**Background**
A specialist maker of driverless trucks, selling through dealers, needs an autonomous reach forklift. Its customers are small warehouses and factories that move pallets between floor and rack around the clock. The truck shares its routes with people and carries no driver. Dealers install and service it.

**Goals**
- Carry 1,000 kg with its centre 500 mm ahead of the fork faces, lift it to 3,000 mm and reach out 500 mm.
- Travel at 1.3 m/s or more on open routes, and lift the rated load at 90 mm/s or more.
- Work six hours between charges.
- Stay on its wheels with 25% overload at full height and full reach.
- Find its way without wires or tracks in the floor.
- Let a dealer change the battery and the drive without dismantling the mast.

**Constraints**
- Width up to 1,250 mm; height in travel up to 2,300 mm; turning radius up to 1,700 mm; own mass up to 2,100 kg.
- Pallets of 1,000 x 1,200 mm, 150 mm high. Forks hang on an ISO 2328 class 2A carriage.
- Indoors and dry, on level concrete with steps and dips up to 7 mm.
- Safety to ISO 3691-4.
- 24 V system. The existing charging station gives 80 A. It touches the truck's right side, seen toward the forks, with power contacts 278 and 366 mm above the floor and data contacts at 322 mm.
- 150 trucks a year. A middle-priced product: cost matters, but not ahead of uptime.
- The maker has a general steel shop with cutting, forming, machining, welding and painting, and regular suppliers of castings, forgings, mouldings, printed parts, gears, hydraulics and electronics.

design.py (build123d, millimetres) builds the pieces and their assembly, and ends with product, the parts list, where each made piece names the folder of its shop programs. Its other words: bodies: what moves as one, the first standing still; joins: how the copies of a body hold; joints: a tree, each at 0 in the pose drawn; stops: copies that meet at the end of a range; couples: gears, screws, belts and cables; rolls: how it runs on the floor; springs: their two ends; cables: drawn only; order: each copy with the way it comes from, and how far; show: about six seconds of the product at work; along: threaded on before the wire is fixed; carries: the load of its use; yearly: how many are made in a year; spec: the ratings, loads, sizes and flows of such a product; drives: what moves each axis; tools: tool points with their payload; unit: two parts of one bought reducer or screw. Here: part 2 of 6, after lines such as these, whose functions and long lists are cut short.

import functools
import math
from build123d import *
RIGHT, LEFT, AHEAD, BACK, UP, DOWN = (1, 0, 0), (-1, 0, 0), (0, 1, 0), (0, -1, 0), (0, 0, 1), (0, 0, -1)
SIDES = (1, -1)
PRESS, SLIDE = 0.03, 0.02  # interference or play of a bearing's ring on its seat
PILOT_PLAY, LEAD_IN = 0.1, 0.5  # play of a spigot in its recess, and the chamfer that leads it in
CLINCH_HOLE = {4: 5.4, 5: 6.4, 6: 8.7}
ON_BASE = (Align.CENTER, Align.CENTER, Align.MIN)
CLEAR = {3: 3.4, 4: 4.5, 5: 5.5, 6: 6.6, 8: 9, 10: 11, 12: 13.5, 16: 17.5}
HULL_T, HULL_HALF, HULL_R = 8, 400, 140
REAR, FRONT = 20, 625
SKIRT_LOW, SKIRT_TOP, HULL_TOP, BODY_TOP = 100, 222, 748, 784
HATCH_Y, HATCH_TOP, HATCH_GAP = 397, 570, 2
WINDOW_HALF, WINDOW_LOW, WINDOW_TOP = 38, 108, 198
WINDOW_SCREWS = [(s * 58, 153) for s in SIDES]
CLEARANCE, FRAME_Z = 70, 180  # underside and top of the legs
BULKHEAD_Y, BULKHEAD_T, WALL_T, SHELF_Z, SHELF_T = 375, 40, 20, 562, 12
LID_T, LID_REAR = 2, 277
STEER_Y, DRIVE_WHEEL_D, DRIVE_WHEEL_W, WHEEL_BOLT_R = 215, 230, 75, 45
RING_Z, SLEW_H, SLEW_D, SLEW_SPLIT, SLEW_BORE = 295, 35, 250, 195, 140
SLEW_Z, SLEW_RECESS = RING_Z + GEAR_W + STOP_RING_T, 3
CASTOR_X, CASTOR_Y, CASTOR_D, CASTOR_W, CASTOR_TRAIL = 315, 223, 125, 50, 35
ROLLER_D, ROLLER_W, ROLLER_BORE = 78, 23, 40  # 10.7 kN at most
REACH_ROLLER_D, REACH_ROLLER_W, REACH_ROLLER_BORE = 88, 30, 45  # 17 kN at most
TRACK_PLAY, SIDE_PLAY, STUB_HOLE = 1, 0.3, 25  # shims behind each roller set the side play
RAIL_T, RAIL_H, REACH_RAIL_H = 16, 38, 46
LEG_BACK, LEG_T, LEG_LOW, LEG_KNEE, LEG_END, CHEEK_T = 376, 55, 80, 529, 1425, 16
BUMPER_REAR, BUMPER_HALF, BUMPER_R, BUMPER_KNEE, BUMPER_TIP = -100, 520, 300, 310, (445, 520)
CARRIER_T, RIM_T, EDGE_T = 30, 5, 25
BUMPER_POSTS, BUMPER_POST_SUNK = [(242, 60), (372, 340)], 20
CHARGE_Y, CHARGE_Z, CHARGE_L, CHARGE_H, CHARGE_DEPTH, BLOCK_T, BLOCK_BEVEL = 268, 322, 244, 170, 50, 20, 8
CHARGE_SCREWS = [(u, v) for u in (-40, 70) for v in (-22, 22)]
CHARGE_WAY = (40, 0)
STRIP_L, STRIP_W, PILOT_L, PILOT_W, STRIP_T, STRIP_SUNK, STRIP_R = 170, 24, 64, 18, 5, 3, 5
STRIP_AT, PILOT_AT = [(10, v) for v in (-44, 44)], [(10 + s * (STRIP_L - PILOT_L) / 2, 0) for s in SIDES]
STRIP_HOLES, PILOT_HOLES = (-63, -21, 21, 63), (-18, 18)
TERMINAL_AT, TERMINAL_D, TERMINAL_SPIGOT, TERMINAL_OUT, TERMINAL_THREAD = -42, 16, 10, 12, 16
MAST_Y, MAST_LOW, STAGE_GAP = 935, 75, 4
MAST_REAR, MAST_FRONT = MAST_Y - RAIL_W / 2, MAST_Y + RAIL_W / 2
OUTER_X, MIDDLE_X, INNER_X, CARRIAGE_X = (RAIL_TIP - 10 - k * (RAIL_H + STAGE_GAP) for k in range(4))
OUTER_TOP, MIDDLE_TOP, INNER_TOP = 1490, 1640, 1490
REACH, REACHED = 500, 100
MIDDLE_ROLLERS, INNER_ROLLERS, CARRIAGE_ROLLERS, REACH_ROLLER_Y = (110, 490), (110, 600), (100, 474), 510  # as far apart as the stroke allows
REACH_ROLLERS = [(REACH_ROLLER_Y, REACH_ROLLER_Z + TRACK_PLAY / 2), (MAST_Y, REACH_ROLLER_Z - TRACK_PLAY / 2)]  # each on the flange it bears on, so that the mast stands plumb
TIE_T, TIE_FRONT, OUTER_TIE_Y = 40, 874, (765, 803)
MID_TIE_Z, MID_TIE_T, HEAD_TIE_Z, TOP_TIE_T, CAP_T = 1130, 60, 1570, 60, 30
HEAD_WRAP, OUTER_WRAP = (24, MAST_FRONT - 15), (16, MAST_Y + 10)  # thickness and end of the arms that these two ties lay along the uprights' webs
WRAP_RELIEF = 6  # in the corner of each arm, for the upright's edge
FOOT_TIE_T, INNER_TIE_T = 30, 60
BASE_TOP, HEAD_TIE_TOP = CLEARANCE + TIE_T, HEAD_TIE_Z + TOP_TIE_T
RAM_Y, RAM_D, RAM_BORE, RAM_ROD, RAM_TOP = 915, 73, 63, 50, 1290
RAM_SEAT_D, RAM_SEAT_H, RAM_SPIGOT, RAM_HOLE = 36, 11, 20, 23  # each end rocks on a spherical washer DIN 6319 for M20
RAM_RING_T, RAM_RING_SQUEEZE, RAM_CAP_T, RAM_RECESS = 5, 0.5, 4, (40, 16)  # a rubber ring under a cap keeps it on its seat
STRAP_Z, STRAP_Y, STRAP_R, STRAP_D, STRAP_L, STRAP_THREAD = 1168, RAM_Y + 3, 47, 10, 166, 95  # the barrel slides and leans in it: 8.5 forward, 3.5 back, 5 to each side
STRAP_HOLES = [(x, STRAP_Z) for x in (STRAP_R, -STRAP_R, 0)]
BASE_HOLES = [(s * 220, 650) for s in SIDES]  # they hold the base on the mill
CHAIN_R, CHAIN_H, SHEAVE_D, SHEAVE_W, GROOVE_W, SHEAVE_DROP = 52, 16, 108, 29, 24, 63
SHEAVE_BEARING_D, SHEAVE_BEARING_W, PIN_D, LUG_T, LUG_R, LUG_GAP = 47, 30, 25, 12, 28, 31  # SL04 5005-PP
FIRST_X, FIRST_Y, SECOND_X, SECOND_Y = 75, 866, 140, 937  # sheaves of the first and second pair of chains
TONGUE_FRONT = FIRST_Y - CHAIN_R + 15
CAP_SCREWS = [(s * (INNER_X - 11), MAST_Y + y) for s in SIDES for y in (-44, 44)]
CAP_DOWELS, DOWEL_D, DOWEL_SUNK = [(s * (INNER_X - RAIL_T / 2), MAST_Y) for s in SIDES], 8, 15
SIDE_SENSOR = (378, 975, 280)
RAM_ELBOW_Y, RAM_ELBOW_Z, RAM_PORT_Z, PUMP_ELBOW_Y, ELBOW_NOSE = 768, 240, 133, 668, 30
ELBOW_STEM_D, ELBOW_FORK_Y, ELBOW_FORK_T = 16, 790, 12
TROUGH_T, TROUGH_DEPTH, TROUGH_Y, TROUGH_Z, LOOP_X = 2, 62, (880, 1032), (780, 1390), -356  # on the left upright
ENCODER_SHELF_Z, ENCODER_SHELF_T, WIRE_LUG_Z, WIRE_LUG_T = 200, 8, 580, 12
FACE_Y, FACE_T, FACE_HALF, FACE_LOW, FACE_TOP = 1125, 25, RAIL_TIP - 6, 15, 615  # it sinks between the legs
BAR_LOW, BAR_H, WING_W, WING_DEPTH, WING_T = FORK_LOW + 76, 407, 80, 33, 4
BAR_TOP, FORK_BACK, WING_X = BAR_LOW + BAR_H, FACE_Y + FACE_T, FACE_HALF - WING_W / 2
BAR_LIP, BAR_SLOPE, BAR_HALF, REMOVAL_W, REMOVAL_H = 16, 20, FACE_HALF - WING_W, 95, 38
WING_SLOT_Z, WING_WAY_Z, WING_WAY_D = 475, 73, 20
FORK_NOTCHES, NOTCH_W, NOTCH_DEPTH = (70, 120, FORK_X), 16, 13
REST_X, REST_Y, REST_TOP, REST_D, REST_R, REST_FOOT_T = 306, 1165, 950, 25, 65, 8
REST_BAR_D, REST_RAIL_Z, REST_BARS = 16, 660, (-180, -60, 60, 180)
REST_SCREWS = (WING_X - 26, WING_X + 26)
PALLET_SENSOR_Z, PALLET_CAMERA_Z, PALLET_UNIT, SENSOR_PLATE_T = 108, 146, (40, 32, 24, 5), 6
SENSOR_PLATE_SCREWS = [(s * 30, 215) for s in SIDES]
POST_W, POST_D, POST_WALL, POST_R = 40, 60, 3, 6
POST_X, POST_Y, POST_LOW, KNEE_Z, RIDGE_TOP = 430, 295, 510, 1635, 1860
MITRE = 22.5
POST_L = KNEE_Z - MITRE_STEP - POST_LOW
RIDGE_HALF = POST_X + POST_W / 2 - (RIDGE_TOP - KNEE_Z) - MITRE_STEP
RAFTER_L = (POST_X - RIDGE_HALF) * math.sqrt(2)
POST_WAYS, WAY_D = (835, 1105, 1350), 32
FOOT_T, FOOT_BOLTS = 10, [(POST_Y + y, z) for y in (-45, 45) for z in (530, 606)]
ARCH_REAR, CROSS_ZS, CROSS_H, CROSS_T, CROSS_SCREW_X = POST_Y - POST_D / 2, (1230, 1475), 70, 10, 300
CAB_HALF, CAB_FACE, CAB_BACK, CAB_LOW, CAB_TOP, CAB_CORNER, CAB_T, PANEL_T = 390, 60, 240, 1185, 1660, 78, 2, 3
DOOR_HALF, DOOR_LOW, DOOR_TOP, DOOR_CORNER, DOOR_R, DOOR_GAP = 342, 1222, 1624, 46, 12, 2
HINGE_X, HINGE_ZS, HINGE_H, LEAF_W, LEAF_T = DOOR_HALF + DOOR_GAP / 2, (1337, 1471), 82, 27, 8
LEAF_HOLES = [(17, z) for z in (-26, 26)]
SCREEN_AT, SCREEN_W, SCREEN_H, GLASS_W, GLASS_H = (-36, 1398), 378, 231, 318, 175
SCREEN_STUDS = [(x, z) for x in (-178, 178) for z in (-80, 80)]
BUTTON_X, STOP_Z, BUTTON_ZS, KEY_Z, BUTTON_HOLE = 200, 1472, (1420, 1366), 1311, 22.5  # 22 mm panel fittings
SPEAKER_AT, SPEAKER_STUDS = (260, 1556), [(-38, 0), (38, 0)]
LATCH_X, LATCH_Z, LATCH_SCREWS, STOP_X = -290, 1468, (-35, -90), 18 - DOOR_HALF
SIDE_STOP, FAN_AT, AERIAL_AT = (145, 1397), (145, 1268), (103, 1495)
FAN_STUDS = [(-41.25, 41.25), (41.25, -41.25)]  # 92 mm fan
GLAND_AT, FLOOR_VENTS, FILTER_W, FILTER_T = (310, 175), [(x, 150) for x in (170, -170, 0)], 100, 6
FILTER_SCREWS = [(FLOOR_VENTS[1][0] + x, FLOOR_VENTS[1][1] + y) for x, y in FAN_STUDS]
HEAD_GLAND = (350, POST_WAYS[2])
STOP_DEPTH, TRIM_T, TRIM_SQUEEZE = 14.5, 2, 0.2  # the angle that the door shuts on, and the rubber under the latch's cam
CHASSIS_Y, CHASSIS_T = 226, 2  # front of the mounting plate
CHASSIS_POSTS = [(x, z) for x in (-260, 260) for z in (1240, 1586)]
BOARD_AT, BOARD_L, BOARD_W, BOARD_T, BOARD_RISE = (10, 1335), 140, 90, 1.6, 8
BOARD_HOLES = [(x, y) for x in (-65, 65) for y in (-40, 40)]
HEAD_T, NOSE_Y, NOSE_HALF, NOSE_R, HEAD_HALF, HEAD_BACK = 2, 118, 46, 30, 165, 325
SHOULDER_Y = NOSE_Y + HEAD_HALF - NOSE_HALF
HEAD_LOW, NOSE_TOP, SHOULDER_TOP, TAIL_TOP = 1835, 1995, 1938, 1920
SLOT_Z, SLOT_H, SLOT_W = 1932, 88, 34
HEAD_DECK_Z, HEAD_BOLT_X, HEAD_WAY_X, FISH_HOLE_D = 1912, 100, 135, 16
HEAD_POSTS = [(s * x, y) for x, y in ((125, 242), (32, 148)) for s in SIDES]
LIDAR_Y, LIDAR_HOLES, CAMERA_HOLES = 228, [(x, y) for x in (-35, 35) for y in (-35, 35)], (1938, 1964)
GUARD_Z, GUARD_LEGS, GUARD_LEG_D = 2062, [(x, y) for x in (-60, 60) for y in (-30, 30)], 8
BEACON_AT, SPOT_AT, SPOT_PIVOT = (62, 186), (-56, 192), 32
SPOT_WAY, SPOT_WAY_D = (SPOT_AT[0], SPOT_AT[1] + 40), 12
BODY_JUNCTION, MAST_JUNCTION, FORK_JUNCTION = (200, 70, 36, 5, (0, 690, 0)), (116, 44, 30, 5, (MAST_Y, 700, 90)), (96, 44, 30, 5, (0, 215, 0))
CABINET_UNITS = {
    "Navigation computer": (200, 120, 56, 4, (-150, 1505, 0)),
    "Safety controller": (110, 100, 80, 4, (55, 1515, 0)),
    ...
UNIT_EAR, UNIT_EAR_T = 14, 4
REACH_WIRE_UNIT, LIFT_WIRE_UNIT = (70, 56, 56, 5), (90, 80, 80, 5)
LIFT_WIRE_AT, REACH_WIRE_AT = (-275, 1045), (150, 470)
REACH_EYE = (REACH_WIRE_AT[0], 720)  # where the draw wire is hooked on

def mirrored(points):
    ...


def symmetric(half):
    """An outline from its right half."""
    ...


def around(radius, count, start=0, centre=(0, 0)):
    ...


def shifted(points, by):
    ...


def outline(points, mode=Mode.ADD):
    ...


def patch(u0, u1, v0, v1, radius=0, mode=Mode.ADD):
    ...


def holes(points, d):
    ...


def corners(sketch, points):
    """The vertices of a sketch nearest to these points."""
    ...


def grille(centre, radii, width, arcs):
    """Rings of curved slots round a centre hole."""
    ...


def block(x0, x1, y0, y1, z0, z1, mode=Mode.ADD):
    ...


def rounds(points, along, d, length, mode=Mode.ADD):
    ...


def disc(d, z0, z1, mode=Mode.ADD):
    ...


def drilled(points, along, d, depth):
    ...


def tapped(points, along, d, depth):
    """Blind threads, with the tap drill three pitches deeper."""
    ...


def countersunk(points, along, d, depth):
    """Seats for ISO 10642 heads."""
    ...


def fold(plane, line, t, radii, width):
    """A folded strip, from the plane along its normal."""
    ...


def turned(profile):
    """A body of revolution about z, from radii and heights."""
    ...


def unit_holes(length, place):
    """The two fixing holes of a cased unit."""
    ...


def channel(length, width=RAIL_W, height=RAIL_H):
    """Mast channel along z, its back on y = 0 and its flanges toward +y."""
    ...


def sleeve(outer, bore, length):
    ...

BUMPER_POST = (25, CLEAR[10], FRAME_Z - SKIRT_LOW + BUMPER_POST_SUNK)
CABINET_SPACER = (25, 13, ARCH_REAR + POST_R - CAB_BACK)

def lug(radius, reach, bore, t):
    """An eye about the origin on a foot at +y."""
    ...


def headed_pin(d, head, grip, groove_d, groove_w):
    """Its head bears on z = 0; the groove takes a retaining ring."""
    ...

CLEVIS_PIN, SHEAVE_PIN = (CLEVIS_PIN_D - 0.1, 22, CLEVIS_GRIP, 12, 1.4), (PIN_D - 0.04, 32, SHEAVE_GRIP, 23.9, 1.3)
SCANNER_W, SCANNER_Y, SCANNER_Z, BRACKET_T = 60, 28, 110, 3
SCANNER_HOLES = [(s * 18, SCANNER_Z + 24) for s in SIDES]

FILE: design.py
def make_scanner_bracket():
    y0, y1 = REAR + HULL_T + BRACKET_T / 2, SCANNER_Y + SCANNER_W / 2 + BRACKET_T / 2
    x = WINDOW_HALF + BRACKET_T / 2
    with BuildPart() as part:
        fold(Plane.XY.offset(SCANNER_Z + 5), [(72, y0), (x, y0), (x, y1), (-x, y1), (-x, y0), (-72, y0)], BRACKET_T, [BRACKET_T] * 4, 55)
        drilled([(u, REAR + HULL_T, z) for u, z in WINDOW_SCREWS], AHEAD, CLINCH_HOLE[5], BRACKET_T)
        drilled([(u, y1 - BRACKET_T / 2, z) for u, z in SCANNER_HOLES], AHEAD, CLEAR[4], BRACKET_T)
        drilled([(0, y1 - BRACKET_T / 2, SCANNER_Z + 18)], AHEAD, 14, BRACKET_T)
    return part.part


def bumper_line(out):
    """The bumper's outline, this far outside the carrier."""
    turn = math.atan2(BUMPER_HALF - BUMPER_TIP[0], BUMPER_TIP[1] - BUMPER_KNEE)
    half = [(BUMPER_HALF + out, BUMPER_REAR - out), (BUMPER_HALF + out, BUMPER_KNEE + out * math.tan(turn / 2)), (BUMPER_TIP[0] + out * math.cos(turn), BUMPER_TIP[1] + out * math.sin(turn))]
    return [*reversed(half), *((-x, y) for x, y in half)]


def make_bumper_carrier():
    with BuildPart() as part:
        with BuildSketch() as plan:
            outline(bumper_line(0))
            fillet(plan.vertices().group_by(Axis.Y)[0], BUMPER_R)
            fillet(corners(plan, mirrored([(BUMPER_HALF, BUMPER_KNEE)])), 2 * RIM_T)
            outline(symmetric([(210, 70), (270, 130), (345, 300), (345, 365), (HULL_HALF + 4, 365), (HULL_HALF + 4, HATCH_Y), (LEG_BACK + LEG_T + 4, LEG_KNEE)]), Mode.SUBTRACT)
            holes(mirrored([(CASTOR_X, CASTOR_Y)]), 204)
            holes(mirrored(BUMPER_POSTS), BUMPER_POST[0])
        extrude(amount=CARRIER_T)
    return part.part


def bumper_band(out, t):
    radii = [2 * RIM_T + out, BUMPER_R + out]
    fold(Plane.XY.offset(CLEARANCE), bumper_line(out + t / 2), t, radii + radii[::-1], SKIRT_LOW - CLEARANCE)


def make_bumper_rim():
    with BuildPart() as part:
        bumper_band(0, RIM_T)
    return part.part


def make_bumper_post():
    """Let into the carrier, so that its screw's head lies sunk."""
    return sleeve(*BUMPER_POST)


def make_charging_box():
    t = LID_T
    u, v = CHARGE_L / 2 - t / 2, CHARGE_H / 2 - t / 2
    long_side, short_side = CHARGE_L - 5 * t, CHARGE_H - 5 * t
    with BuildPart() as part:
        fold(Plane.XZ.offset(-short_side / 2), [(u, CHARGE_DEPTH), (u, t / 2), (-u, t / 2), (-u, CHARGE_DEPTH)], t, [t] * 2, short_side)
        fold(Plane.YZ.offset(-long_side / 2), [(v, CHARGE_DEPTH), (v, t / 2), (-v, t / 2), (-v, CHARGE_DEPTH)], t, [t] * 2, long_side)
        drilled([(x, y, 0) for x, y in CHARGE_SCREWS], UP, CLEAR[6], t)
        drilled([(*CHARGE_WAY, 0)], UP, 40, t)
    return part.part


CONTACT_SCREWS = [(x + u, y) for places, row_of_holes in ((STRIP_AT, STRIP_HOLES), (PILOT_AT, PILOT_HOLES)) for x, y in places for u in row_of_holes]
TERMINALS, TERMINAL_L = shifted(STRIP_AT, (TERMINAL_AT, 0)), BLOCK_T - STRIP_SUNK + TERMINAL_OUT
POCKET_PLAY, SLEEVE_HOLE, COUNTERBORE_D, COUNTERBORE_DEPTH = 0.3, 10.2, 13, 8
BLOCK_SLEEVE = (10, 7, CHARGE_DEPTH - LID_T + BLOCK_T - COUNTERBORE_DEPTH)


def make_charging_block():
    with BuildPart() as part:
        Box(CHARGE_L, CHARGE_H, BLOCK_T, align=ON_BASE)
        chamfer(part.edges().group_by(Axis.Z)[-1], BLOCK_BEVEL)
        with BuildSketch(Plane.XY.offset(BLOCK_T)):
            for places, length, width in ((STRIP_AT, STRIP_L, STRIP_W), (PILOT_AT, PILOT_L, PILOT_W)):
                with Locations(*places):
                    RectangleRounded(length + 2 * POCKET_PLAY, width + 2 * POCKET_PLAY, STRIP_R + POCKET_PLAY)
        extrude(amount=-STRIP_SUNK, mode=Mode.SUBTRACT)
        drilled([(x, y, 0) for x, y in CONTACT_SCREWS], UP, CLEAR[5], BLOCK_T)
        drilled([(x, y, 0) for x, y in TERMINALS], UP, TERMINAL_D + 0.5, BLOCK_T)
        drilled([(x, y, 0) for x, y in CHARGE_SCREWS], UP, SLEEVE_HOLE, BLOCK_T)
        drilled([(x, y, BLOCK_T) for x, y in CHARGE_SCREWS], DOWN, COUNTERBORE_D, COUNTERBORE_DEPTH)
    return part.part


def make_block_sleeve():
    """Takes the screw's preload off the plastic."""
    return sleeve(*BLOCK_SLEEVE)


def contact(length, width, screws):
    with BuildPart() as part:
        with BuildSketch():
            RectangleRounded(length, width, STRIP_R)
        extrude(amount=STRIP_T)
        countersunk([(u, 0, STRIP_T) for u in screws], DOWN, 5, STRIP_T)
    return part.part


def make_charging_strip():
    with BuildPart() as part:
        add(contact(STRIP_L, STRIP_W, STRIP_HOLES))
        drilled([(TERMINAL_AT, 0, 0)], UP, TERMINAL_SPIGOT, STRIP_T)
    return part.part


def make_charging_terminal():
    """Silver soldered into the strip; the cable's lug is screwed to its end, copper on copper."""
    r, spigot = TERMINAL_D / 2, (TERMINAL_SPIGOT - PILOT_PLAY) / 2
    with BuildPart() as part:
        turned([(0, -STRIP_T), (spigot - LEAD_IN, -STRIP_T), (spigot, LEAD_IN - STRIP_T), (spigot, 0), (r, 0), (r, TERMINAL_L), (0, TERMINAL_L)])
        tapped([(0, 0, TERMINAL_L)], DOWN, 8, TERMINAL_THREAD)
    return part.part


def make_pilot_contact():
    return contact(PILOT_L, PILOT_W, PILOT_HOLES)


# ---------------------------------------------------------------- mast

def upright(top, stubs):
    """A channel from the foot of the mast to this height, drilled for its roller stubs."""
    channel(top - MAST_LOW)
    drilled([(0, 0, z - MAST_LOW) for z in stubs], AHEAD, STUB_HOLE, RAIL_T)


def make_outer_upright():
    with BuildPart() as part:
        upright(OUTER_TOP, [REACH_ROLLERS[1][1]])
    return part.part


def make_middle_upright():
    with BuildPart() as part:
        upright(MIDDLE_TOP, MIDDLE_ROLLERS)
    return part.part


def make_inner_upright():
    with BuildPart() as part:
        upright(INNER_TOP, INNER_ROLLERS)
        tapped([(y - MAST_Y, INNER_X - x, INNER_TOP - MAST_LOW) for x, y in CAP_SCREWS if x > 0], DOWN, 10, 22)
        drilled([(0, RAIL_T / 2, INNER_TOP - MAST_LOW)], DOWN, DOWEL_D, DOWEL_SUNK + 3)
        with Locations(Plane((0, RAIL_T / 2, INNER_TOP - MAST_LOW - DOWEL_SUNK - 3), z_dir=DOWN)):  # the drill's point
            Cone(DOWEL_D / 2, 0, 0.3 * DOWEL_D, align=ON_BASE, mode=Mode.SUBTRACT)
    return part.part


SPIGOT_D, SPIGOT_L = STUB_HOLE - 0.2, 11
MAST_SHIMS, REACH_SHIMS = STAGE_GAP + RAIL_H - RAIL_T - SIDE_PLAY - ROLLER_W, 3  # in frames of nominal width; from none to twice this as they come
REACH_COLLAR = LEG_BACK - RAIL_T - OUTER_X - SIDE_PLAY - REACH_ROLLER_W - REACH_SHIMS
MAST_STUB = (ROLLER_BORE + PRESS, ROLLER_BORE + PRESS, 0, ROLLER_W - 1)
REACH_STUB = (REACH_ROLLER_BORE + PRESS, REACH_ROLLER_BORE + 10, REACH_COLLAR, REACH_COLLAR + REACH_ROLLER_W - 1)


def stub(seat_d, collar_d, collar_t, end):
    """Plug welded from behind. The roller stands against its shims; with none, the stub still ends inside it."""
    spigot, collar, seat = SPIGOT_D / 2, collar_d / 2, seat_d / 2
    shoulder = [(collar, 0), (collar, collar_t)] if collar_t else []
    with BuildPart() as part:
        turned([(0, -SPIGOT_L), (spigot - 1, -SPIGOT_L), (spigot, 1 - SPIGOT_L), (spigot, 0), *shoulder, (seat, collar_t), (seat, end - 1), (seat - 1, end), (0, end)])
    return part.part


def make_roller_stub():
    return stub(*MAST_STUB)


def make_reach_stub():
    """Also fillet welded round its collar."""
    return stub(*REACH_STUB)


def make_reach_cheek():
    """Side of the reach carriage."""
    rear, top = REACH_ROLLER_Y - 50, FRAME_Z - 5
    with BuildPart() as part:
        with BuildSketch(Plane.YZ):
            outline([(rear, CLEARANCE), (MAST_REAR, CLEARANCE), (MAST_REAR, 480), (MAST_REAR - 35, 480), (FRONT + REACHED + 45, top), (rear, top)])
            holes(REACH_ROLLERS[:1], STUB_HOLE)
        extrude(amount=WALL_T)
    return part.part


def mast_base_blank():
    half, nose = OUTER_X - WALL_T, CARRIAGE_X - CHEEK_T - 8
    with BuildPart() as part:
        with BuildSketch() as plan:
            outline(symmetric([(half, 590), (half, MAST_REAR), (MIDDLE_X + 8, MAST_REAR), (MIDDLE_X, TIE_FRONT - 4), (nose, TIE_FRONT - 4), (nose, MAST_Y), (nose - 70, MAST_FRONT + 20)]))
            fillet(corners(plan, mirrored([(nose, TIE_FRONT - 4)])), 15)
            holes([(0, RAM_Y)], RAM_HOLE)
            holes(BASE_HOLES, CLEAR[8])
        extrude(amount=TIE_T)
        tapped([(*REACH_EYE, TIE_T)], DOWN, 6, 15)
    return part.part


def make_mast_base():
    """Whole under the ram, and reaching forward between the masts."""
    with BuildPart() as part:
        add(mast_base_blank())
        drilled([(0, RAM_Y, 0)], UP, *RAM_RECESS)
    return part.part


def make_elbow_fork():
    """Holds the stem of the ram's elbow, so that the hose cannot turn the barrel."""
    height, slot = RAM_PORT_Z - BASE_TOP, ELBOW_STEM_D + 2
    with BuildPart() as part:
        with BuildSketch(Plane.XZ):
            patch(-25, 25, 0, height + 12)
            with Locations((0, height + slot)):
                SlotCenterToCenter(2 * slot, slot, rotation=90, mode=Mode.SUBTRACT)
        extrude(amount=-ELBOW_FORK_T)
    return part.part


def wrap(x, arm):
    """The end of a tie that lies along the web of the upright at x and across its rear flange."""
    thick, end = arm
    return [(x + thick, end), (x, end), (x, MAST_REAR)]


def make_outer_tie():
    """Anchors the first pair of chains and carries the ram's strap. Fillets of 6 all round, along both webs too."""
    rear, inner = OUTER_TIE_Y
    with BuildPart() as part:
        with BuildSketch() as plan:
            outline(symmetric([(OUTER_X + OUTER_WRAP[0], rear), *wrap(OUTER_X, OUTER_WRAP), (MIDDLE_X + 8, MAST_REAR), (MIDDLE_X + 8, inner), (120, inner), (100, TONGUE_FRONT)]))
            fillet(corners(plan, mirrored([(MIDDLE_X + 8, inner)])), 12)
            fillet(plan.vertices().group_by(Axis.Y)[0], 60)
            holes(mirrored([(FIRST_X, FIRST_Y - CHAIN_R)]), CLEAR[12])
            holes(mirrored([(OUTER_X, MAST_REAR)]), WRAP_RELIEF)
        extrude(amount=MID_TIE_T)
        drilled([(x, rear, z - MID_TIE_Z) for x, z in STRAP_HOLES], AHEAD, CLEAR[STRAP_D], TONGUE_FRONT - rear)
    return part.part


def make_mast_yoke():
    """Wraps round the heads of the outer uprights."""
    rear, inner = OUTER_TIE_Y
    wide = OUTER_X + 26
    with BuildPart() as part:
        with BuildSketch() as plan:
            outline(symmetric([(OUTER_X - 50, rear), (wide, MAST_REAR - 25), (wide, MAST_FRONT - 8), (OUTER_X, MAST_FRONT - 8), (OUTER_X, MAST_REAR), (MIDDLE_X + 8, MAST_REAR), (MIDDLE_X + 8, inner + 35), (MIDDLE_X - 20, inner)]))
            fillet(corners(plan, mirrored([(OUTER_X - 50, rear), (wide, MAST_REAR - 25)])), 60)
        extrude(amount=TIE_T)
    return part.part


def make_ram_strap():
    """A U-bolt that lies loosely round the barrel; its legs are threaded."""
    with BuildPart() as part:
        with BuildLine():
            Line((STRAP_R, -STRAP_L), (STRAP_R, 0))
            CenterArc((0, 0), STRAP_R, 0, 180)
            Line((-STRAP_R, 0), (-STRAP_R, -STRAP_L))
        with BuildSketch(Plane((STRAP_R, -STRAP_L, 0), z_dir=AHEAD)):
            Circle(STRAP_D / 2)
        sweep()
    return part.part


def middle_tie(rear, front, centre=(), arm=None):
    """Plan of a tie behind the middle uprights, clear of the inner mast; arm: it wraps round them."""
    end = [(MIDDLE_X + arm[0], rear + 20 + arm[0]), *wrap(MIDDLE_X, arm)] if arm else [(MIDDLE_X - 4, rear + 16), (MIDDLE_X - 4, MAST_REAR)]
    outline(symmetric([(MIDDLE_X - 20, rear), *end, (INNER_X + 8, MAST_REAR), (INNER_X + 8, front), *centre]))


def make_foot_tie():
    """Lowered it clears the ram's elbow, and raised the ram's strap."""
    with BuildPart() as part:
        with BuildSketch():
            middle_tie(TONGUE_FRONT + 4, MAST_REAR - 24)
        extrude(amount=FOOT_TIE_T)
    return part.part


def make_anchor_tie():
    """Anchors the second pair of chains."""
    tip = SECOND_Y - CHAIN_R + 18
    with BuildPart() as part:
        with BuildSketch():
            middle_tie(TONGUE_FRONT + 4, TIE_FRONT - 2, [(SECOND_X + 28, TIE_FRONT - 2), (SECOND_X + 18, tip), (SECOND_X - 18, tip), (SECOND_X - 28, TIE_FRONT - 2)])
            holes(mirrored([(SECOND_X, SECOND_Y - CHAIN_R)]), CLEAR[12])
        extrude(amount=TIE_T)
    return part.part


def make_head_tie():
    """The ram pushes on its tongue; the first sheaves hang under it. The uprights stand proud of it, for fillets of 8 above and below its arms."""
    with BuildPart() as part:
        with BuildSketch():
            middle_tie(816, TIE_FRONT, [(106, TIE_FRONT), (106, 897), (36, RAM_Y + 32)], HEAD_WRAP)
            holes([(0, RAM_Y)], RAM_HOLE)
            holes(mirrored([(MIDDLE_X, MAST_REAR)]), WRAP_RELIEF)
        extrude(amount=TOP_TIE_T)
    return part.part


def make_inner_tie():
    """Bows forward round the ram and its strap; the first chains lift it."""
    rear, side, front = MAST_REAR - 20, STRAP_R + STRAP_D, STRAP_Y + STRAP_R + STRAP_D
    with BuildPart() as part:
        with BuildSketch():
            outline(symmetric([(0, front), (side - 33, front), (side, front - 33), (side, rear), (INNER_X - 4, rear), (INNER_X - 4, MAST_REAR), (CARRIAGE_X - 4, MAST_REAR), (CARRIAGE_X - 28, MAST_REAR + 10),
                               (112, RAM_Y + 30), (70, front + 35)]))
            holes(mirrored([(FIRST_X, FIRST_Y + CHAIN_R)]), CLEAR[12])
        extrude(amount=INNER_TIE_T)
    return part.part


def make_mast_cap():
    """Dowelled to the inner uprights; notched to pass the head tie with 10 to spare."""
    with BuildPart() as part:
        with BuildSketch():
            outline(symmetric([(0, RAM_Y + 42), (60, RAM_Y + 42), (100, RAM_Y + 20), (108, RAM_Y - 7), (116, RAM_Y - 12), (116, MAST_REAR),
                               (INNER_X, MAST_REAR), (INNER_X, MAST_FRONT), (INNER_X - 45, MAST_FRONT + 40)]))
            holes(CAP_SCREWS, CLEAR[10])
            holes(CAP_DOWELS, DOWEL_D)
        extrude(amount=CAP_T)
    return part.part


def make_sheave_lug():
    return lug(LUG_R, SHEAVE_DROP, PIN_D, LUG_T)


SHEAVE_HUB_W, SHEAVE_RECESS_D = 21.5, 60


def make_sheave():
    """For leaf chain LH1044; its hub lies between the two snap rings of its bearing."""
    rim, root, seat, cheek = SHEAVE_D / 2, CHAIN_R - CHAIN_H / 2, (SHEAVE_BEARING_D - PRESS) / 2, (SHEAVE_W - GROOVE_W) / 2
    recess, deep = SHEAVE_RECESS_D / 2, (SHEAVE_W - SHEAVE_HUB_W) / 2
    half = [(seat, deep + 0.3), (seat + 0.3, deep), (recess, deep), (recess, 0), (rim, 0), (rim, cheek), (root, cheek)]
    with BuildPart() as part:
        turned(half + [(r, SHEAVE_W - z) for r, z in reversed(half)])
    return part.part


def make_sheave_pin():
    """Groove for DIN 471 size 25."""
    return headed_pin(*SHEAVE_PIN)


SENSOR_ARM_T = 6


def make_sensor_arm():
    x, y, _ = SIDE_SENSOR
    with BuildPart() as part:
        with BuildSketch():
            patch(OUTER_X, x + 18, y - 18, y + 14)
            holes([(x + s * 9, y) for s in SIDES], CLEAR[4])
        extrude(amount=SENSOR_ARM_T)
    return part.part


def make_cable_trough():
    """Keeps the loop to the middle mast off the sliding uprights."""
    x, (rear, front), half = -OUTER_X - TROUGH_T / 2, TROUGH_Y, TROUGH_T / 2
    lip = -OUTER_X - TROUGH_DEPTH
    with BuildPart() as part:
        fold(Plane.XY.offset(TROUGH_Z[0]), [(lip, rear + half), (x, rear + half), (x, front - half), (lip, front - half)], TROUGH_T, [TROUGH_T] * 2, TROUGH_Z[1] - TROUGH_Z[0])
        block(-OUTER_X - OUTER_WRAP[0] - 2, -OUTER_X, rear, OUTER_WRAP[1] + 8, MID_TIE_Z - 8, MID_TIE_Z + MID_TIE_T + 8, Mode.SUBTRACT)  # for the outer tie's arm
    return part.part


CABLE_ARM = (40, SENSOR_ARM_T, -LOOP_X + 22 - MIDDLE_X + RAIL_H - 6)


def make_cable_arm():
    """Holds that loop out over the trough."""
    with BuildPart() as part:
        Box(*CABLE_ARM, align=ON_BASE)
    return part.part


JUNCTION_PAD = (40, 12, MAST_JUNCTION[0] + 2 * UNIT_EAR)


def make_junction_pad():
    """Carries the mast's junction box."""
    with BuildPart() as part:
        Box(*JUNCTION_PAD, align=ON_BASE)
        drilled([(0, JUNCTION_PAD[1] / 2, z) for z in (UNIT_EAR / 2, JUNCTION_PAD[2] - UNIT_EAR / 2)], BACK, 5, JUNCTION_PAD[1])
    return part.part


def make_encoder_shelf():
    """On the left outer upright, clear of the middle one."""
    x, y = LIFT_WIRE_AT
    with BuildPart() as part:
        with BuildSketch():
            patch(x - 65, x + 65, y - 45, y + 45, 6)
            patch(-OUTER_X, RAIL_H - OUTER_X - 4, MAST_FRONT, y)
            holes(unit_holes(LIFT_WIRE_UNIT[0], (x, y, 0)), 5)
        extrude(amount=ENCODER_SHELF_T)
    return part.part


# ---------------------------------------------------------------- fork carriage

def make_carriage_cheek():
    """Cut away at the front, where the forks' hooks slide past."""
    rear, low, top = MAST_REAR + 16, CARRIAGE_ROLLERS[0] - 35, CARRIAGE_ROLLERS[1] + 35
    with BuildPart() as part:
        with BuildSketch(Plane.YZ):
            outline([(rear, low), (MAST_FRONT + 40, low), (FACE_Y, BAR_LOW + 50), (FACE_Y, BAR_TOP - 35), (MAST_FRONT + 40, top), (rear, top)])
            holes([(MAST_Y, z) for z in CARRIAGE_ROLLERS], STUB_HOLE)
        extrude(amount=CHEEK_T)
    return part.part


def make_anchor_bar():
    """The second pair of chains lifts it."""
    half, rear = CARRIAGE_X - CHEEK_T, SECOND_Y + CHAIN_R - 20
    with BuildPart() as part:
        with BuildSketch():
            outline(symmetric([(0, MAST_FRONT + 8), (95, MAST_FRONT + 8), (115, rear), (half, rear), (half, FACE_Y - 45)]))
            holes(mirrored([(SECOND_X, SECOND_Y + CHAIN_R)]), CLEAR[12])
        extrude(amount=TIE_T)
    return part.part


SLOPE_L = (FACE_T - BAR_LIP) / math.tan(math.radians(BAR_SLOPE))


def carriage_blank():
    """Both fork bars in one plate; the forks go on through the removal slot."""
    slot = REMOVAL_W / 2
    with BuildPart() as part:
        with BuildSketch(Plane.XZ):
            outline(symmetric([(0, BAR_LOW + REMOVAL_H), (slot, BAR_LOW + REMOVAL_H), (slot, BAR_LOW), (BAR_HALF, BAR_LOW), (BAR_HALF, BAR_TOP)]))
            for x, z in mirrored([(x, BAR_TOP) for x in FORK_NOTCHES]):  # for the forks' latches
                patch(x - NOTCH_W / 2, x + NOTCH_W / 2, z - NOTCH_DEPTH, z + NOTCH_DEPTH, mode=Mode.SUBTRACT)
            patch(-105, 105, BAR_LOW + 150, BAR_TOP - 100, 25, Mode.SUBTRACT)
            holes(SENSOR_PLATE_SCREWS, 8)
            holes(unit_holes(FORK_JUNCTION[0], FORK_JUNCTION[4]), 5)
        extrude(amount=-FACE_T)
    return part.part


def make_carriage_plate():
    with BuildPart() as part:
        add(carriage_blank())
        for edge, way in ((BAR_TOP, -1), (BAR_LOW, 1)):  # the sloping lips that draw the hooks tight
            with BuildSketch(Plane.YZ):
                outline([(0, edge), (FACE_T - BAR_LIP, edge), (0, edge + way * SLOPE_L)])
            extrude(amount=BAR_HALF, both=True, mode=Mode.SUBTRACT)
    return part.part


def make_carriage_post():
    """Shuts the fork bars' ends and carries the backrest."""
    with BuildPart() as part:
        with BuildSketch(Plane.XZ):
            patch(-WING_W / 2, WING_W / 2, FACE_LOW, FACE_TOP)
            patch(-22, 22, WING_SLOT_Z - 22, WING_SLOT_Z + 22, 6, Mode.SUBTRACT)  # the cables enter the wing here
            holes([(0, WING_WAY_Z)], WING_WAY_D)  # and leave it here
        extrude(amount=-FACE_T)
        tapped([(x - WING_X, FACE_T / 2, FACE_TOP) for x in REST_SCREWS], DOWN, 8, 16)
    return part.part


def make_carriage_wing():
    """Boxes in the end of the carriage; the sensor cables run down inside it."""
    x, y = WING_W / 2 - WING_T / 2, WING_DEPTH - WING_T / 2
    with BuildPart() as part:
        fold(Plane.XY.offset(FACE_LOW), [(x, 0), (x, y), (-x, y), (-x, 0)], WING_T, [WING_T] * 2, FACE_TOP - FACE_LOW)
    return part.part


PALLET_UNIT_ZS = (PALLET_SENSOR_Z, PALLET_CAMERA_Z)
PALLET_UNIT_SCREWS = [p for z in PALLET_UNIT_ZS for p in unit_holes(PALLET_UNIT[0], (0, z, 0))]


def make_sensor_plate():
    """Hangs between the forks, behind their shanks' faces."""
    with BuildPart() as part:
        with BuildSketch(Plane.XZ):
            patch(-45, 45, PALLET_SENSOR_Z - 18, SENSOR_PLATE_SCREWS[0][1] + 16, 6)
            holes(SENSOR_PLATE_SCREWS, CLEAR[8])
            holes(PALLET_UNIT_SCREWS, 5)
            with Locations(*[(0, z) for z in PALLET_UNIT_ZS]):  # for the plugs
                SlotOverall(34, 14, mode=Mode.SUBTRACT)
        extrude(amount=-SENSOR_PLATE_T)
    return part.part


def make_wire_lug():
    """The lift encoder's wire hangs from it."""
    return lug(15, FACE_Y - LIFT_WIRE_AT[1], 6, WIRE_LUG_T)


def make_backrest_foot():
    with BuildPart() as part:
        with BuildSketch():
            patch(FACE_HALF - WING_W, FACE_HALF, FACE_Y, FORK_BACK + WING_DEPTH, 4)
            holes([(x, FACE_Y + FACE_T / 2) for x in REST_SCREWS], CLEAR[8])
        extrude(amount=REST_FOOT_T)
    return part.part


REST_H, REST_WALL = REST_TOP - REST_D / 2 - FACE_TOP - REST_FOOT_T, 3
REST_RAIL_L = 2 * REST_X - REST_D
REST_BAR_L = REST_TOP - REST_D - REST_RAIL_Z - REST_BAR_D / 2


def make_backrest_hoop():
    with BuildPart() as part:
        with BuildLine(Plane.XZ):
            FilletPolyline((REST_X, 0), (REST_X, REST_H), (-REST_X, REST_H), (-REST_X, 0), radius=REST_R)
        with BuildSketch(Plane((REST_X, 0, 0))):
            Circle(REST_D / 2)
            Circle(REST_D / 2 - REST_WALL, mode=Mode.SUBTRACT)
        sweep()
    return part.part


def square_bar(side, length):
    with BuildPart() as part:
        Box(side, side, length, align=ON_BASE)
    return part.part


def make_backrest_rail():
    return square_bar(REST_BAR_D, REST_RAIL_L)


def make_backrest_bar():
    return square_bar(REST_BAR_D, REST_BAR_L)


# ---------------------------------------------------------------- arch and cabinet

def mitred_tube(length, start):
    """Box tube along z, longer on its +x side; start: whether that end is mitred too."""
    with BuildSketch(Plane.XY.offset(-POST_W * start)) as section:
        RectangleRounded(POST_W, POST_D, POST_R)
        RectangleRounded(POST_W - 2 * POST_WALL, POST_D - 2 * POST_WALL, POST_R - POST_WALL, mode=Mode.SUBTRACT)
    extrude(section.sketch, amount=length + 2 * POST_W)
    lean = math.tan(math.radians(MITRE))
    split(bisect_by=Plane((0, 0, length), z_dir=(-lean, 0, 1)), keep=Keep.BOTTOM)
    if start:
        split(bisect_by=Plane((0, 0, 0), z_dir=(lean, 0, 1)), keep=Keep.TOP)


def make_post():
    with BuildPart() as part:
        mitred_tube(POST_L, False)
        drilled([(-POST_W / 2, 0, z - POST_LOW) for z in POST_WAYS], RIGHT, WAY_D, POST_WALL)
    return part.part


def make_rafter():
    with BuildPart() as part:
        mitred_tube(RAFTER_L, True)
    return part.part


RIDGE_BUSH = (13, CLEAR[8], POST_W)


def make_ridge_bush():
    """Keeps the head's bolt from crushing the tube."""
    return sleeve(*RIDGE_BUSH)


def make_ridge():
    with BuildPart() as part:
        mitred_tube(2 * RIDGE_HALF, True)
        drilled([(POST_W / 2, 0, RIDGE_HALF + s * HEAD_BOLT_X) for s in SIDES], LEFT, RIDGE_BUSH[0] + 0.2, POST_W)
        drilled([(POST_W / 2, 0, RIDGE_HALF - HEAD_WAY_X)], LEFT, WAY_D, POST_WALL)
        drilled([(-POST_W / 2, 0, RIDGE_HALF - HEAD_WAY_X)], RIGHT, FISH_HOLE_D, POST_WALL)  # the head's cables are pushed up through it
    return part.part


def make_post_foot():
    with BuildPart() as part:
        with BuildSketch(Plane.YZ):
            patch(POST_Y - 58, POST_Y + 58, POST_LOW, POST_LOW + 116, 4)
            holes(FOOT_BOLTS, CLEAR[8])
        extrude(amount=FOOT_T)
    return part.part


def make_cross_bar():
    with BuildPart() as part:
        with BuildSketch(Plane.XZ):
            Rectangle(2 * POST_X - POST_W, CROSS_H)
            holes(mirrored([(CROSS_SCREW_X, 0)]), 8)
        extrude(amount=-CROSS_T)
    return part.part


def make_cabinet_spacer():
    return sleeve(*CABINET_SPACER)


def gable(half, low, top, corner):
    """An outline with its upper corners cut at 45 degrees."""
    return symmetric([(half, low), (half, top - corner), (half - corner, top)])


def grown(half, low, top, corner, by):
    return gable(half + by, low - by, top + by, corner + by * (2 - math.sqrt(2)))


CABINET, DOOR = (CAB_HALF, CAB_LOW, CAB_TOP, CAB_CORNER), (DOOR_HALF, DOOR_LOW, DOOR_TOP, DOOR_CORNER)
CAB_INSIDE = (CAB_FACE + PANEL_T, CAB_BACK - PANEL_T)

STUD_HOLE, STANDOFF_HOLE = 4, {3: 4.2, 5: 7.1}


def make_cabinet_hood():
    line = grown(*CABINET, -CAB_T / 2)
    line[0], line[-1] = (line[0][0], CAB_LOW), (line[-1][0], CAB_LOW)
    with BuildPart() as part:
        fold(Plane.XZ.offset(-CAB_INSIDE[1]), line, CAB_T, [CAB_T] * 4, CAB_INSIDE[1] - CAB_INSIDE[0])
        with BuildSketch(Plane.YZ):
            patch(CAB_FACE, CAB_BACK, CAB_LOW, CAB_TOP)
            grille(FAN_AT, (15, 27, 39), 6, 8)
            holes([SIDE_STOP], BUTTON_HOLE)
            holes([AERIAL_AT], CLEAR[6])
            holes(shifted(FAN_STUDS, FAN_AT), STUD_HOLE)
        extrude(amount=CAB_HALF + 1, both=True, mode=Mode.INTERSECT)
    return part.part


def make_cabinet_floor():
    with BuildPart() as part:
        with BuildSketch():
            patch(CAB_T - CAB_HALF, CAB_HALF - CAB_T, *CAB_INSIDE)
            holes(mirrored([GLAND_AT]), 25.5)
            holes(FILTER_SCREWS, CLINCH_HOLE[4])
            for centre in FLOOR_VENTS:
                grille(centre, (15, 27, 39), 6, 6)
        extrude(amount=CAB_T)
    return part.part


def leaf_holes(side):
    return [(HINGE_X + side * x, centre + z) for centre in HINGE_ZS for x, z in LEAF_HOLES]


def door_face(gap):
    with BuildSketch() as face:
        outline(grown(*DOOR, gap))
        fillet(face.vertices(), DOOR_R + gap)
    return face.sketch


def make_cabinet_front():
    with BuildPart() as part:
        with BuildSketch(Plane.XZ) as face:
            outline(gable(*CABINET))
            fillet(face.vertices().sort_by(Axis.Y)[2:], 2 * CAB_T)
            add(door_face(DOOR_GAP), mode=Mode.SUBTRACT)
            holes(leaf_holes(1), CLINCH_HOLE[5])
        extrude(amount=-PANEL_T)
    return part.part


def make_cabinet_back():
    with BuildPart() as part:
        with BuildSketch(Plane.XZ) as face:
            outline(gable(*CABINET))
            fillet(face.vertices().sort_by(Axis.Y)[2:], 2 * CAB_T)
            holes(mirrored([(CROSS_SCREW_X, z) for z in CROSS_ZS]), CLEAR[8])
            holes(CHASSIS_POSTS, STANDOFF_HOLE[5])
            holes([HEAD_GLAND], 25.5)
        extrude(amount=-PANEL_T)
    return part.part


def make_door_stop():
    """The door shuts on it and the latch's cam grips behind it."""
    low = DOOR_LOW + 20
    with BuildPart() as part:
        fold(Plane.XY.offset(low), [(-DOOR_HALF - 22, CAB_T / 2), (STOP_X, CAB_T / 2), (STOP_X, STOP_DEPTH)], CAB_T, [CAB_T], DOOR_TOP - DOOR_CORNER - 15 - low)
    return part.part


def make_cabinet_door():
    x, z = SCREEN_AT
    with BuildPart() as part:
        with BuildSketch(Plane.XZ):
            add(door_face(0))
            patch(x - SCREEN_W / 2 + 19, x + SCREEN_W / 2 - 19, z - SCREEN_H / 2 + 13, z + SCREEN_H / 2 - 13, 2, Mode.SUBTRACT)
            holes(shifted(SCREEN_STUDS, SCREEN_AT) + [(LATCH_X, LATCH_Z + dz) for dz in LATCH_SCREWS], CLEAR[4])
            holes([(BUTTON_X, height) for height in (STOP_Z, *BUTTON_ZS, KEY_Z)], BUTTON_HOLE)
            holes([(LATCH_X, LATCH_Z)], 15)
            holes(leaf_holes(-1), CLINCH_HOLE[5])
            holes(shifted(SPEAKER_STUDS, SPEAKER_AT), STUD_HOLE)
            grille(SPEAKER_AT, (11, 20, 29), 4.5, 6)
        extrude(amount=-PANEL_T)
    return part.part


def make_mounting_plate():
    with BuildPart() as part:
        with BuildSketch(Plane.XZ):
            patch(-320, 320, DOOR_LOW + 3, 1600, 25)
            holes(CHASSIS_POSTS, CLEAR[5])
            holes(shifted(BOARD_HOLES, BOARD_AT), STANDOFF_HOLE[3])
            for length, _, _, d, place in CABINET_UNITS.values():
                holes(unit_holes(length, place), CLINCH_HOLE[d])
        extrude(amount=-CHASSIS_T)
    return part.part


def make_io_board():
    """Drives valves, lamps and contactor coils, and reads the switches."""
    with BuildPart() as part:
        with BuildSketch():
            Rectangle(BOARD_L, BOARD_W)
            holes(BOARD_HOLES, 3.2)
        extrude(amount=BOARD_T)
    return part.part


# ---------------------------------------------------------------- head

def head_line(inset):
    """Plan of the head from tail to tail, this far inside its skin."""
    step = inset * math.tan(math.radians(MITRE))
    half = [(NOSE_HALF - step, NOSE_Y + inset), (HEAD_HALF - inset, SHOULDER_Y + step), (HEAD_HALF - inset, HEAD_BACK)]
    return [*reversed(half), *((-x, y) for x, y in half)]


def head_plan(inset):
    with BuildSketch() as plan:
        outline(head_line(inset))
        nose, shoulders, _ = plan.vertices().group_by(Axis.Y)
        fillet(nose, NOSE_R + HEAD_T - inset)
        fillet(shoulders, 8)
    return plan.sketch


def make_head_shell():
    """Its rim falls toward the tail, to leave the scanner a free view."""
    with BuildPart() as part:
        fold(Plane.XY.offset(HEAD_LOW), head_line(HEAD_T / 2), HEAD_T, [8, NOSE_R, NOSE_R, 8], NOSE_TOP - HEAD_LOW)
        for s in SIDES:
            with BuildSketch(Plane((s * HEAD_HALF, SHOULDER_Y, 0), x_dir=(1, s, 0), z_dir=(s, -1, 0))):
                outline([(s * u, z) for u, z in ((-105, NOSE_TOP), (-8, SHOULDER_TOP), (90, SHOULDER_TOP), (90, NOSE_TOP))])
            extrude(amount=75, both=True, mode=Mode.SUBTRACT)
        with BuildSketch(Plane.YZ):
            outline([(SHOULDER_Y + 8, SHOULDER_TOP), (HEAD_BACK, TAIL_TOP), (HEAD_BACK, SHOULDER_TOP)])
            patch(ARCH_REAR - 2, HEAD_BACK, HEAD_LOW, RIDGE_TOP + 1)
        extrude(amount=HEAD_HALF, both=True, mode=Mode.SUBTRACT)
        with BuildSketch(Plane.XZ.offset(-NOSE_Y)):
            with Locations((0, SLOT_Z)):
                SlotOverall(SLOT_H, SLOT_W, rotation=90)
        extrude(amount=-HEAD_T, mode=Mode.SUBTRACT)
    return part.part


def make_head_floor():
    """Steps up over the ridge, and turns up again as the head's back."""
    t = PANEL_T
    low, riser, high, back = HEAD_LOW + t / 2, ARCH_REAR - t / 2, RIDGE_TOP + t / 2, HEAD_BACK - t / 2
    with BuildPart() as part:
        fold(Plane.YZ.offset(-HEAD_HALF), [(NOSE_Y, low), (riser, low), (riser, high), (back, high), (back, TAIL_TOP)], t, [t] * 3, 2 * HEAD_HALF)
        extrude(head_plan(HEAD_T), amount=NOSE_TOP, mode=Mode.INTERSECT)
        for points, d in (([BEACON_AT], BUTTON_HOLE), ([SPOT_AT], CLEAR[8]), ([SPOT_WAY], SPOT_WAY_D)):
            drilled([(x, y, HEAD_LOW) for x, y in points], UP, d, t)
        drilled([(s * HEAD_BOLT_X, POST_Y, RIDGE_TOP) for s in SIDES], UP, CLEAR[8], t)
        drilled([(HEAD_WAY_X, POST_Y, RIDGE_TOP)], UP, WAY_D, t)
    return part.part


HEAD_POST_D, HEAD_POST_L = 12, HEAD_DECK_Z - HEAD_LOW - PANEL_T


def make_head_post():
    with BuildPart() as part:
        disc(HEAD_POST_D, 0, HEAD_POST_L)
        tapped([(0, 0, HEAD_POST_L)], DOWN, 5, 11)
    return part.part


CAMERA_BACK = NOSE_Y + HEAD_T + 26


def make_head_deck():
    """Carries the navigation scanner and the depth camera."""
    with BuildPart() as part:
        with BuildSketch():
            add(head_plan(HEAD_T + 2))
            patch(-HEAD_HALF, HEAD_HALF, HEAD_BACK - 5, HEAD_BACK, mode=Mode.SUBTRACT)
            patch(-16, 16, NOSE_Y, CAMERA_BACK + 1, mode=Mode.SUBTRACT)
            holes(HEAD_POSTS + shifted(LIDAR_HOLES, (0, LIDAR_Y)), CLEAR[5])
            holes([(0, LIDAR_Y), (85, LIDAR_Y + 30)], 24)
        extrude(amount=PANEL_T)
    return part.part


def make_camera_bracket():
    y, z = CAMERA_BACK + HEAD_T / 2, HEAD_DECK_Z + PANEL_T + HEAD_T / 2
    with BuildPart() as part:
        fold(Plane.YZ.offset(-14), [(y, CAMERA_HOLES[1] + 10), (y, z), (y + 22, z)], HEAD_T, [HEAD_T], 28)
        drilled([(0, CAMERA_BACK, height) for height in CAMERA_HOLES], AHEAD, CLEAR[4], HEAD_T)
    return part.part


GUARD_LEG_L = GUARD_Z - HEAD_DECK_Z - PANEL_T


def make_guard_leg():
    with BuildPart() as part:
        disc(GUARD_LEG_D, 0, GUARD_LEG_L)
    return part.part


def make_scanner_guard():
    with BuildPart() as part:
        with BuildSketch() as plan:
            outline(symmetric([(36, -62), (68, -36), (68, 36), (36, 62)]))
            fillet(plan.vertices(), 6)
        extrude(amount=PANEL_T)
    return part.part


# ---------------------------------------------------------------- standard parts

HEX = {4: 7, 5: 8, 6: 10, 8: 13, 10: 16, 12: 18, 16: 24}
NUT_H = {4: 3.2, 5: 4.7, 6: 5.2, 8: 6.8, 10: 8.4, 12: 10.8, 16: 14.8}
CAP_HEAD = {3: 5.5, 4: 7, 5: 8.5, 6: 10, 8: 13, 10: 16, 12: 18, 16: 24}
BUTTON_HEAD = {4: 7.6, 5: 9.5, 6: 10.5}
BOLT_HEAD = {8: 5.3, 10: 6.4, 12: 7.5}
CLINCH_BODY = {4: (7.9, 2), 5: (8.7, 2), 6: (11, 4)}
WASHER = {5: (10, 5.3, 1), 6: (12, 6.4, 1.6), 8: (16, 8.4, 1.6), 16: (30, 17, 3)}


def hexagon(across, z0, z1, mode=Mode.ADD):
    with BuildSketch(Plane.XY.offset(z0)) as section:
        RegularPolygon(across / 2, 6, major_radius=False)
    extrude(section.sketch, amount=z1 - z0, mode=mode)


@functools.cache
def standard(name):
    """A screw, nut, stud or washer by its catalogue name."""
    kind, size = name.split()
    d, length = (*map(float, size.lstrip("M").split("x")), 0)[:2]
    with BuildPart() as part:
        if kind == "ISO4762":
            disc(CAP_HEAD[d], 0, d)
            hexagon(0.8 * d, 0.45 * d, d, Mode.SUBTRACT)
        elif kind == "ISO7380":
            turned([(0, 0), (BUTTON_HEAD[d] / 2, 0), (BUTTON_HEAD[d] / 2, 0.1 * d), (0.4 * BUTTON_HEAD[d], 0.33 * d), (0.4 * d, 0.55 * d), (0, 0.55 * d)])
            hexagon(0.6 * d, 0.2 * d, d, Mode.SUBTRACT)
        elif kind == "ISO10642":
            turned([(0, 0), (1.12 * d, 0), (d / 2, -0.62 * d), (0, -0.62 * d)])
        elif kind == "ISO4017":
            hexagon(HEX[d], 0, BOLT_HEAD[d])
        elif kind == "TAPPING":
            disc(1.88 * d, 0, 0.8 * d)
        if kind in ("ISO4032", "ISO4035", "ISO7040"):
            hexagon(HEX[d], 0, d / 2 if kind == "ISO4035" else NUT_H[d])
            if kind == "ISO7040":
                disc(1.4 * d, 0, NUT_H[d] + 0.3 * d)
            disc(d, 0, 2 * d, Mode.SUBTRACT)
        elif kind == "ISO7089":
            outer, bore, t = WASHER[d]
            disc(outer, 0, t)
            disc(bore, 0, t, Mode.SUBTRACT)
        elif kind == "CLINCH":
            disc(CLINCH_HOLE[d], -0.9, 0)
            disc(CLINCH_BODY[d][0], 0, CLINCH_BODY[d][1])
            disc(d, -0.9, d, Mode.SUBTRACT)
        elif kind == "STANDOFF":
            disc(STANDOFF_HOLE[d], 0, length)
            disc(d, 0, length, Mode.SUBTRACT)
        elif kind == "STUD":
            disc(d, 0, length)
        elif kind == "ISO2338":
            disc(d, 0, length)
            chamfer(part.edges().filter_by(GeomType.CIRCLE), 0.1 * d)
        else:
            disc(d, -length, 0)
        if kind == "ISO10642":
            hexagon(0.6 * d, -0.4 * d, 0, Mode.SUBTRACT)
    return part.part


def make_clip(outer, groove, t, mouth):
    with BuildPart() as part:
        with BuildSketch():
            Circle(outer / 2)
            holes([(0, 0)], groove)
            patch(0, outer, -mouth / 2, mouth / 2, mode=Mode.SUBTRACT)
        extrude(amount=t)
    return part.part


def bearing_rings(bore, outer, width):
    """Inner ring, and outer ring with the balls and seals."""
    split_d = round(bore + 0.35 * (outer - bore))
    return sleeve(split_d, bore, width), sleeve(outer, split_d + 0.1, width)


SNAP_RING_D, SNAP_RING_T = 45.2, 1.5
SHIM_T = 0.5  # a shim sets the end play of each sheave's pin


def make_sheave_bearing_inner():
    with BuildPart() as part:
        add(sleeve(33, PIN_D, SHEAVE_BEARING_W))
        chamfer(part.edges().filter_by(GeomType.CIRCLE), LEAD_IN)
    return part.part


def make_sheave_bearing_outer():
    """About its middle; grooved for two snap rings."""
    rim, root, far, half = SHEAVE_BEARING_D / 2, SNAP_RING_D / 2, SHEAVE_HUB_W / 2 + SNAP_RING_T + 0.1, (SHEAVE_BEARING_W - 1) / 2
    side = [(rim, far - 1.8), (root, far - 1.8), (root, far), (rim, far), (rim, half), (16.55, half)]
    with BuildPart() as part:
        turned(side + [(r, -z) for r, z in reversed(side)])
    return part.part


def make_roller(d, width, bore):
    """The rim of its outer ring takes the side thrust."""
    with BuildPart() as part:
        disc(d, 0, width)
        chamfer(part.edges().filter_by(GeomType.CIRCLE), 1)
        disc(bore, 0, width, Mode.SUBTRACT)
    return part.part


def make_tyre(d, bore, width):
    with BuildPart() as part:
        disc(d, 0, width)
        fillet(part.edges().filter_by(GeomType.CIRCLE), 6)
        disc(bore, 0, width, Mode.SUBTRACT)
    return part.part


ANCHOR_H, ANCHOR_STEM, ANCHOR_RISE = 40, 110, 25  # the rise leaves 16 to take up at each end of a chain


def make_chain_anchor():
    with BuildPart() as part:
        block(-12, 12, -9, 9, 0, ANCHOR_H)
        for x in (-5, 5):
            block(x - 2, x + 2, -9, 9, ANCHOR_H - 18, ANCHOR_H, Mode.SUBTRACT)
        disc(12, -ANCHOR_STEM, 0)
    return part.part


EYE_H, EYE_STEM = 31, 13


def make_eye_bolt():
    with BuildPart() as part:
        with Locations(Plane.XZ.location * Pos(0, EYE_H - 14)):
            Torus(11, 3)
        disc(17, 0, 6)
        disc(6, -EYE_STEM, 0)
    return part.part


CLAMP_SPREAD, CLAMP_RISE, SENSOR_LEAD_D, TRUNK_D = 10, 16.5, 6, 9


def make_cable_clamp(d, lanes):
    """Cables run through it along y."""
    with BuildPart() as part:
        block(-18.5, 18.5, -15, 15, 0, 3)
        block(-18, 18, -15, 15, 3, 30)
        hexagon(HEX[6], 30, 34)
        drilled([(x, -15, CLAMP_RISE) for x in lanes], AHEAD, d + 0.2, 30)
    return part.part


LUG_L, LUG_BARREL_Z, LUG_PALM_T = 30, 5, 2


def make_cable_lug():
    with BuildPart() as part:
        disc(TERMINAL_D, 0, LUG_PALM_T)
        block(0, 16, -4, 4, 0, LUG_PALM_T)
        rounds([(14, 0, LUG_BARREL_Z)], RIGHT, 8.5, LUG_L - 14)
        disc(8.4, 0, LUG_PALM_T, Mode.SUBTRACT)
    return part.part


# ---------------------------------------------------------------- bought units

AXLE_Z, HUB_FACE, RIM_D = DRIVE_WHEEL_D / 2, -27, 180
WHEEL_BOLTS = around(WHEEL_BOLT_R, 5, 90, (0, AXLE_Z))
MOTOR_Z, MOTOR_H, BRAKE_H, BRAKE_SCREWS = SLEW_Z + SLEW_H, 245, 45, around(54, 3, 30)
HELICAL_R, HELICAL_Z, BEVEL_TEETH, CROWN_R = (13, 49), (247, 266), (8, 51), 60  # the gearbox's two stages
LAYSHAFT_X, MOTOR_SHAFT_D, MOTOR_SHAFT_L, SHAFT_FLAT = -sum(HELICAL_R), 22, 80, 9
ROTOR_D, ROTOR_Z = 78, (60, 190)
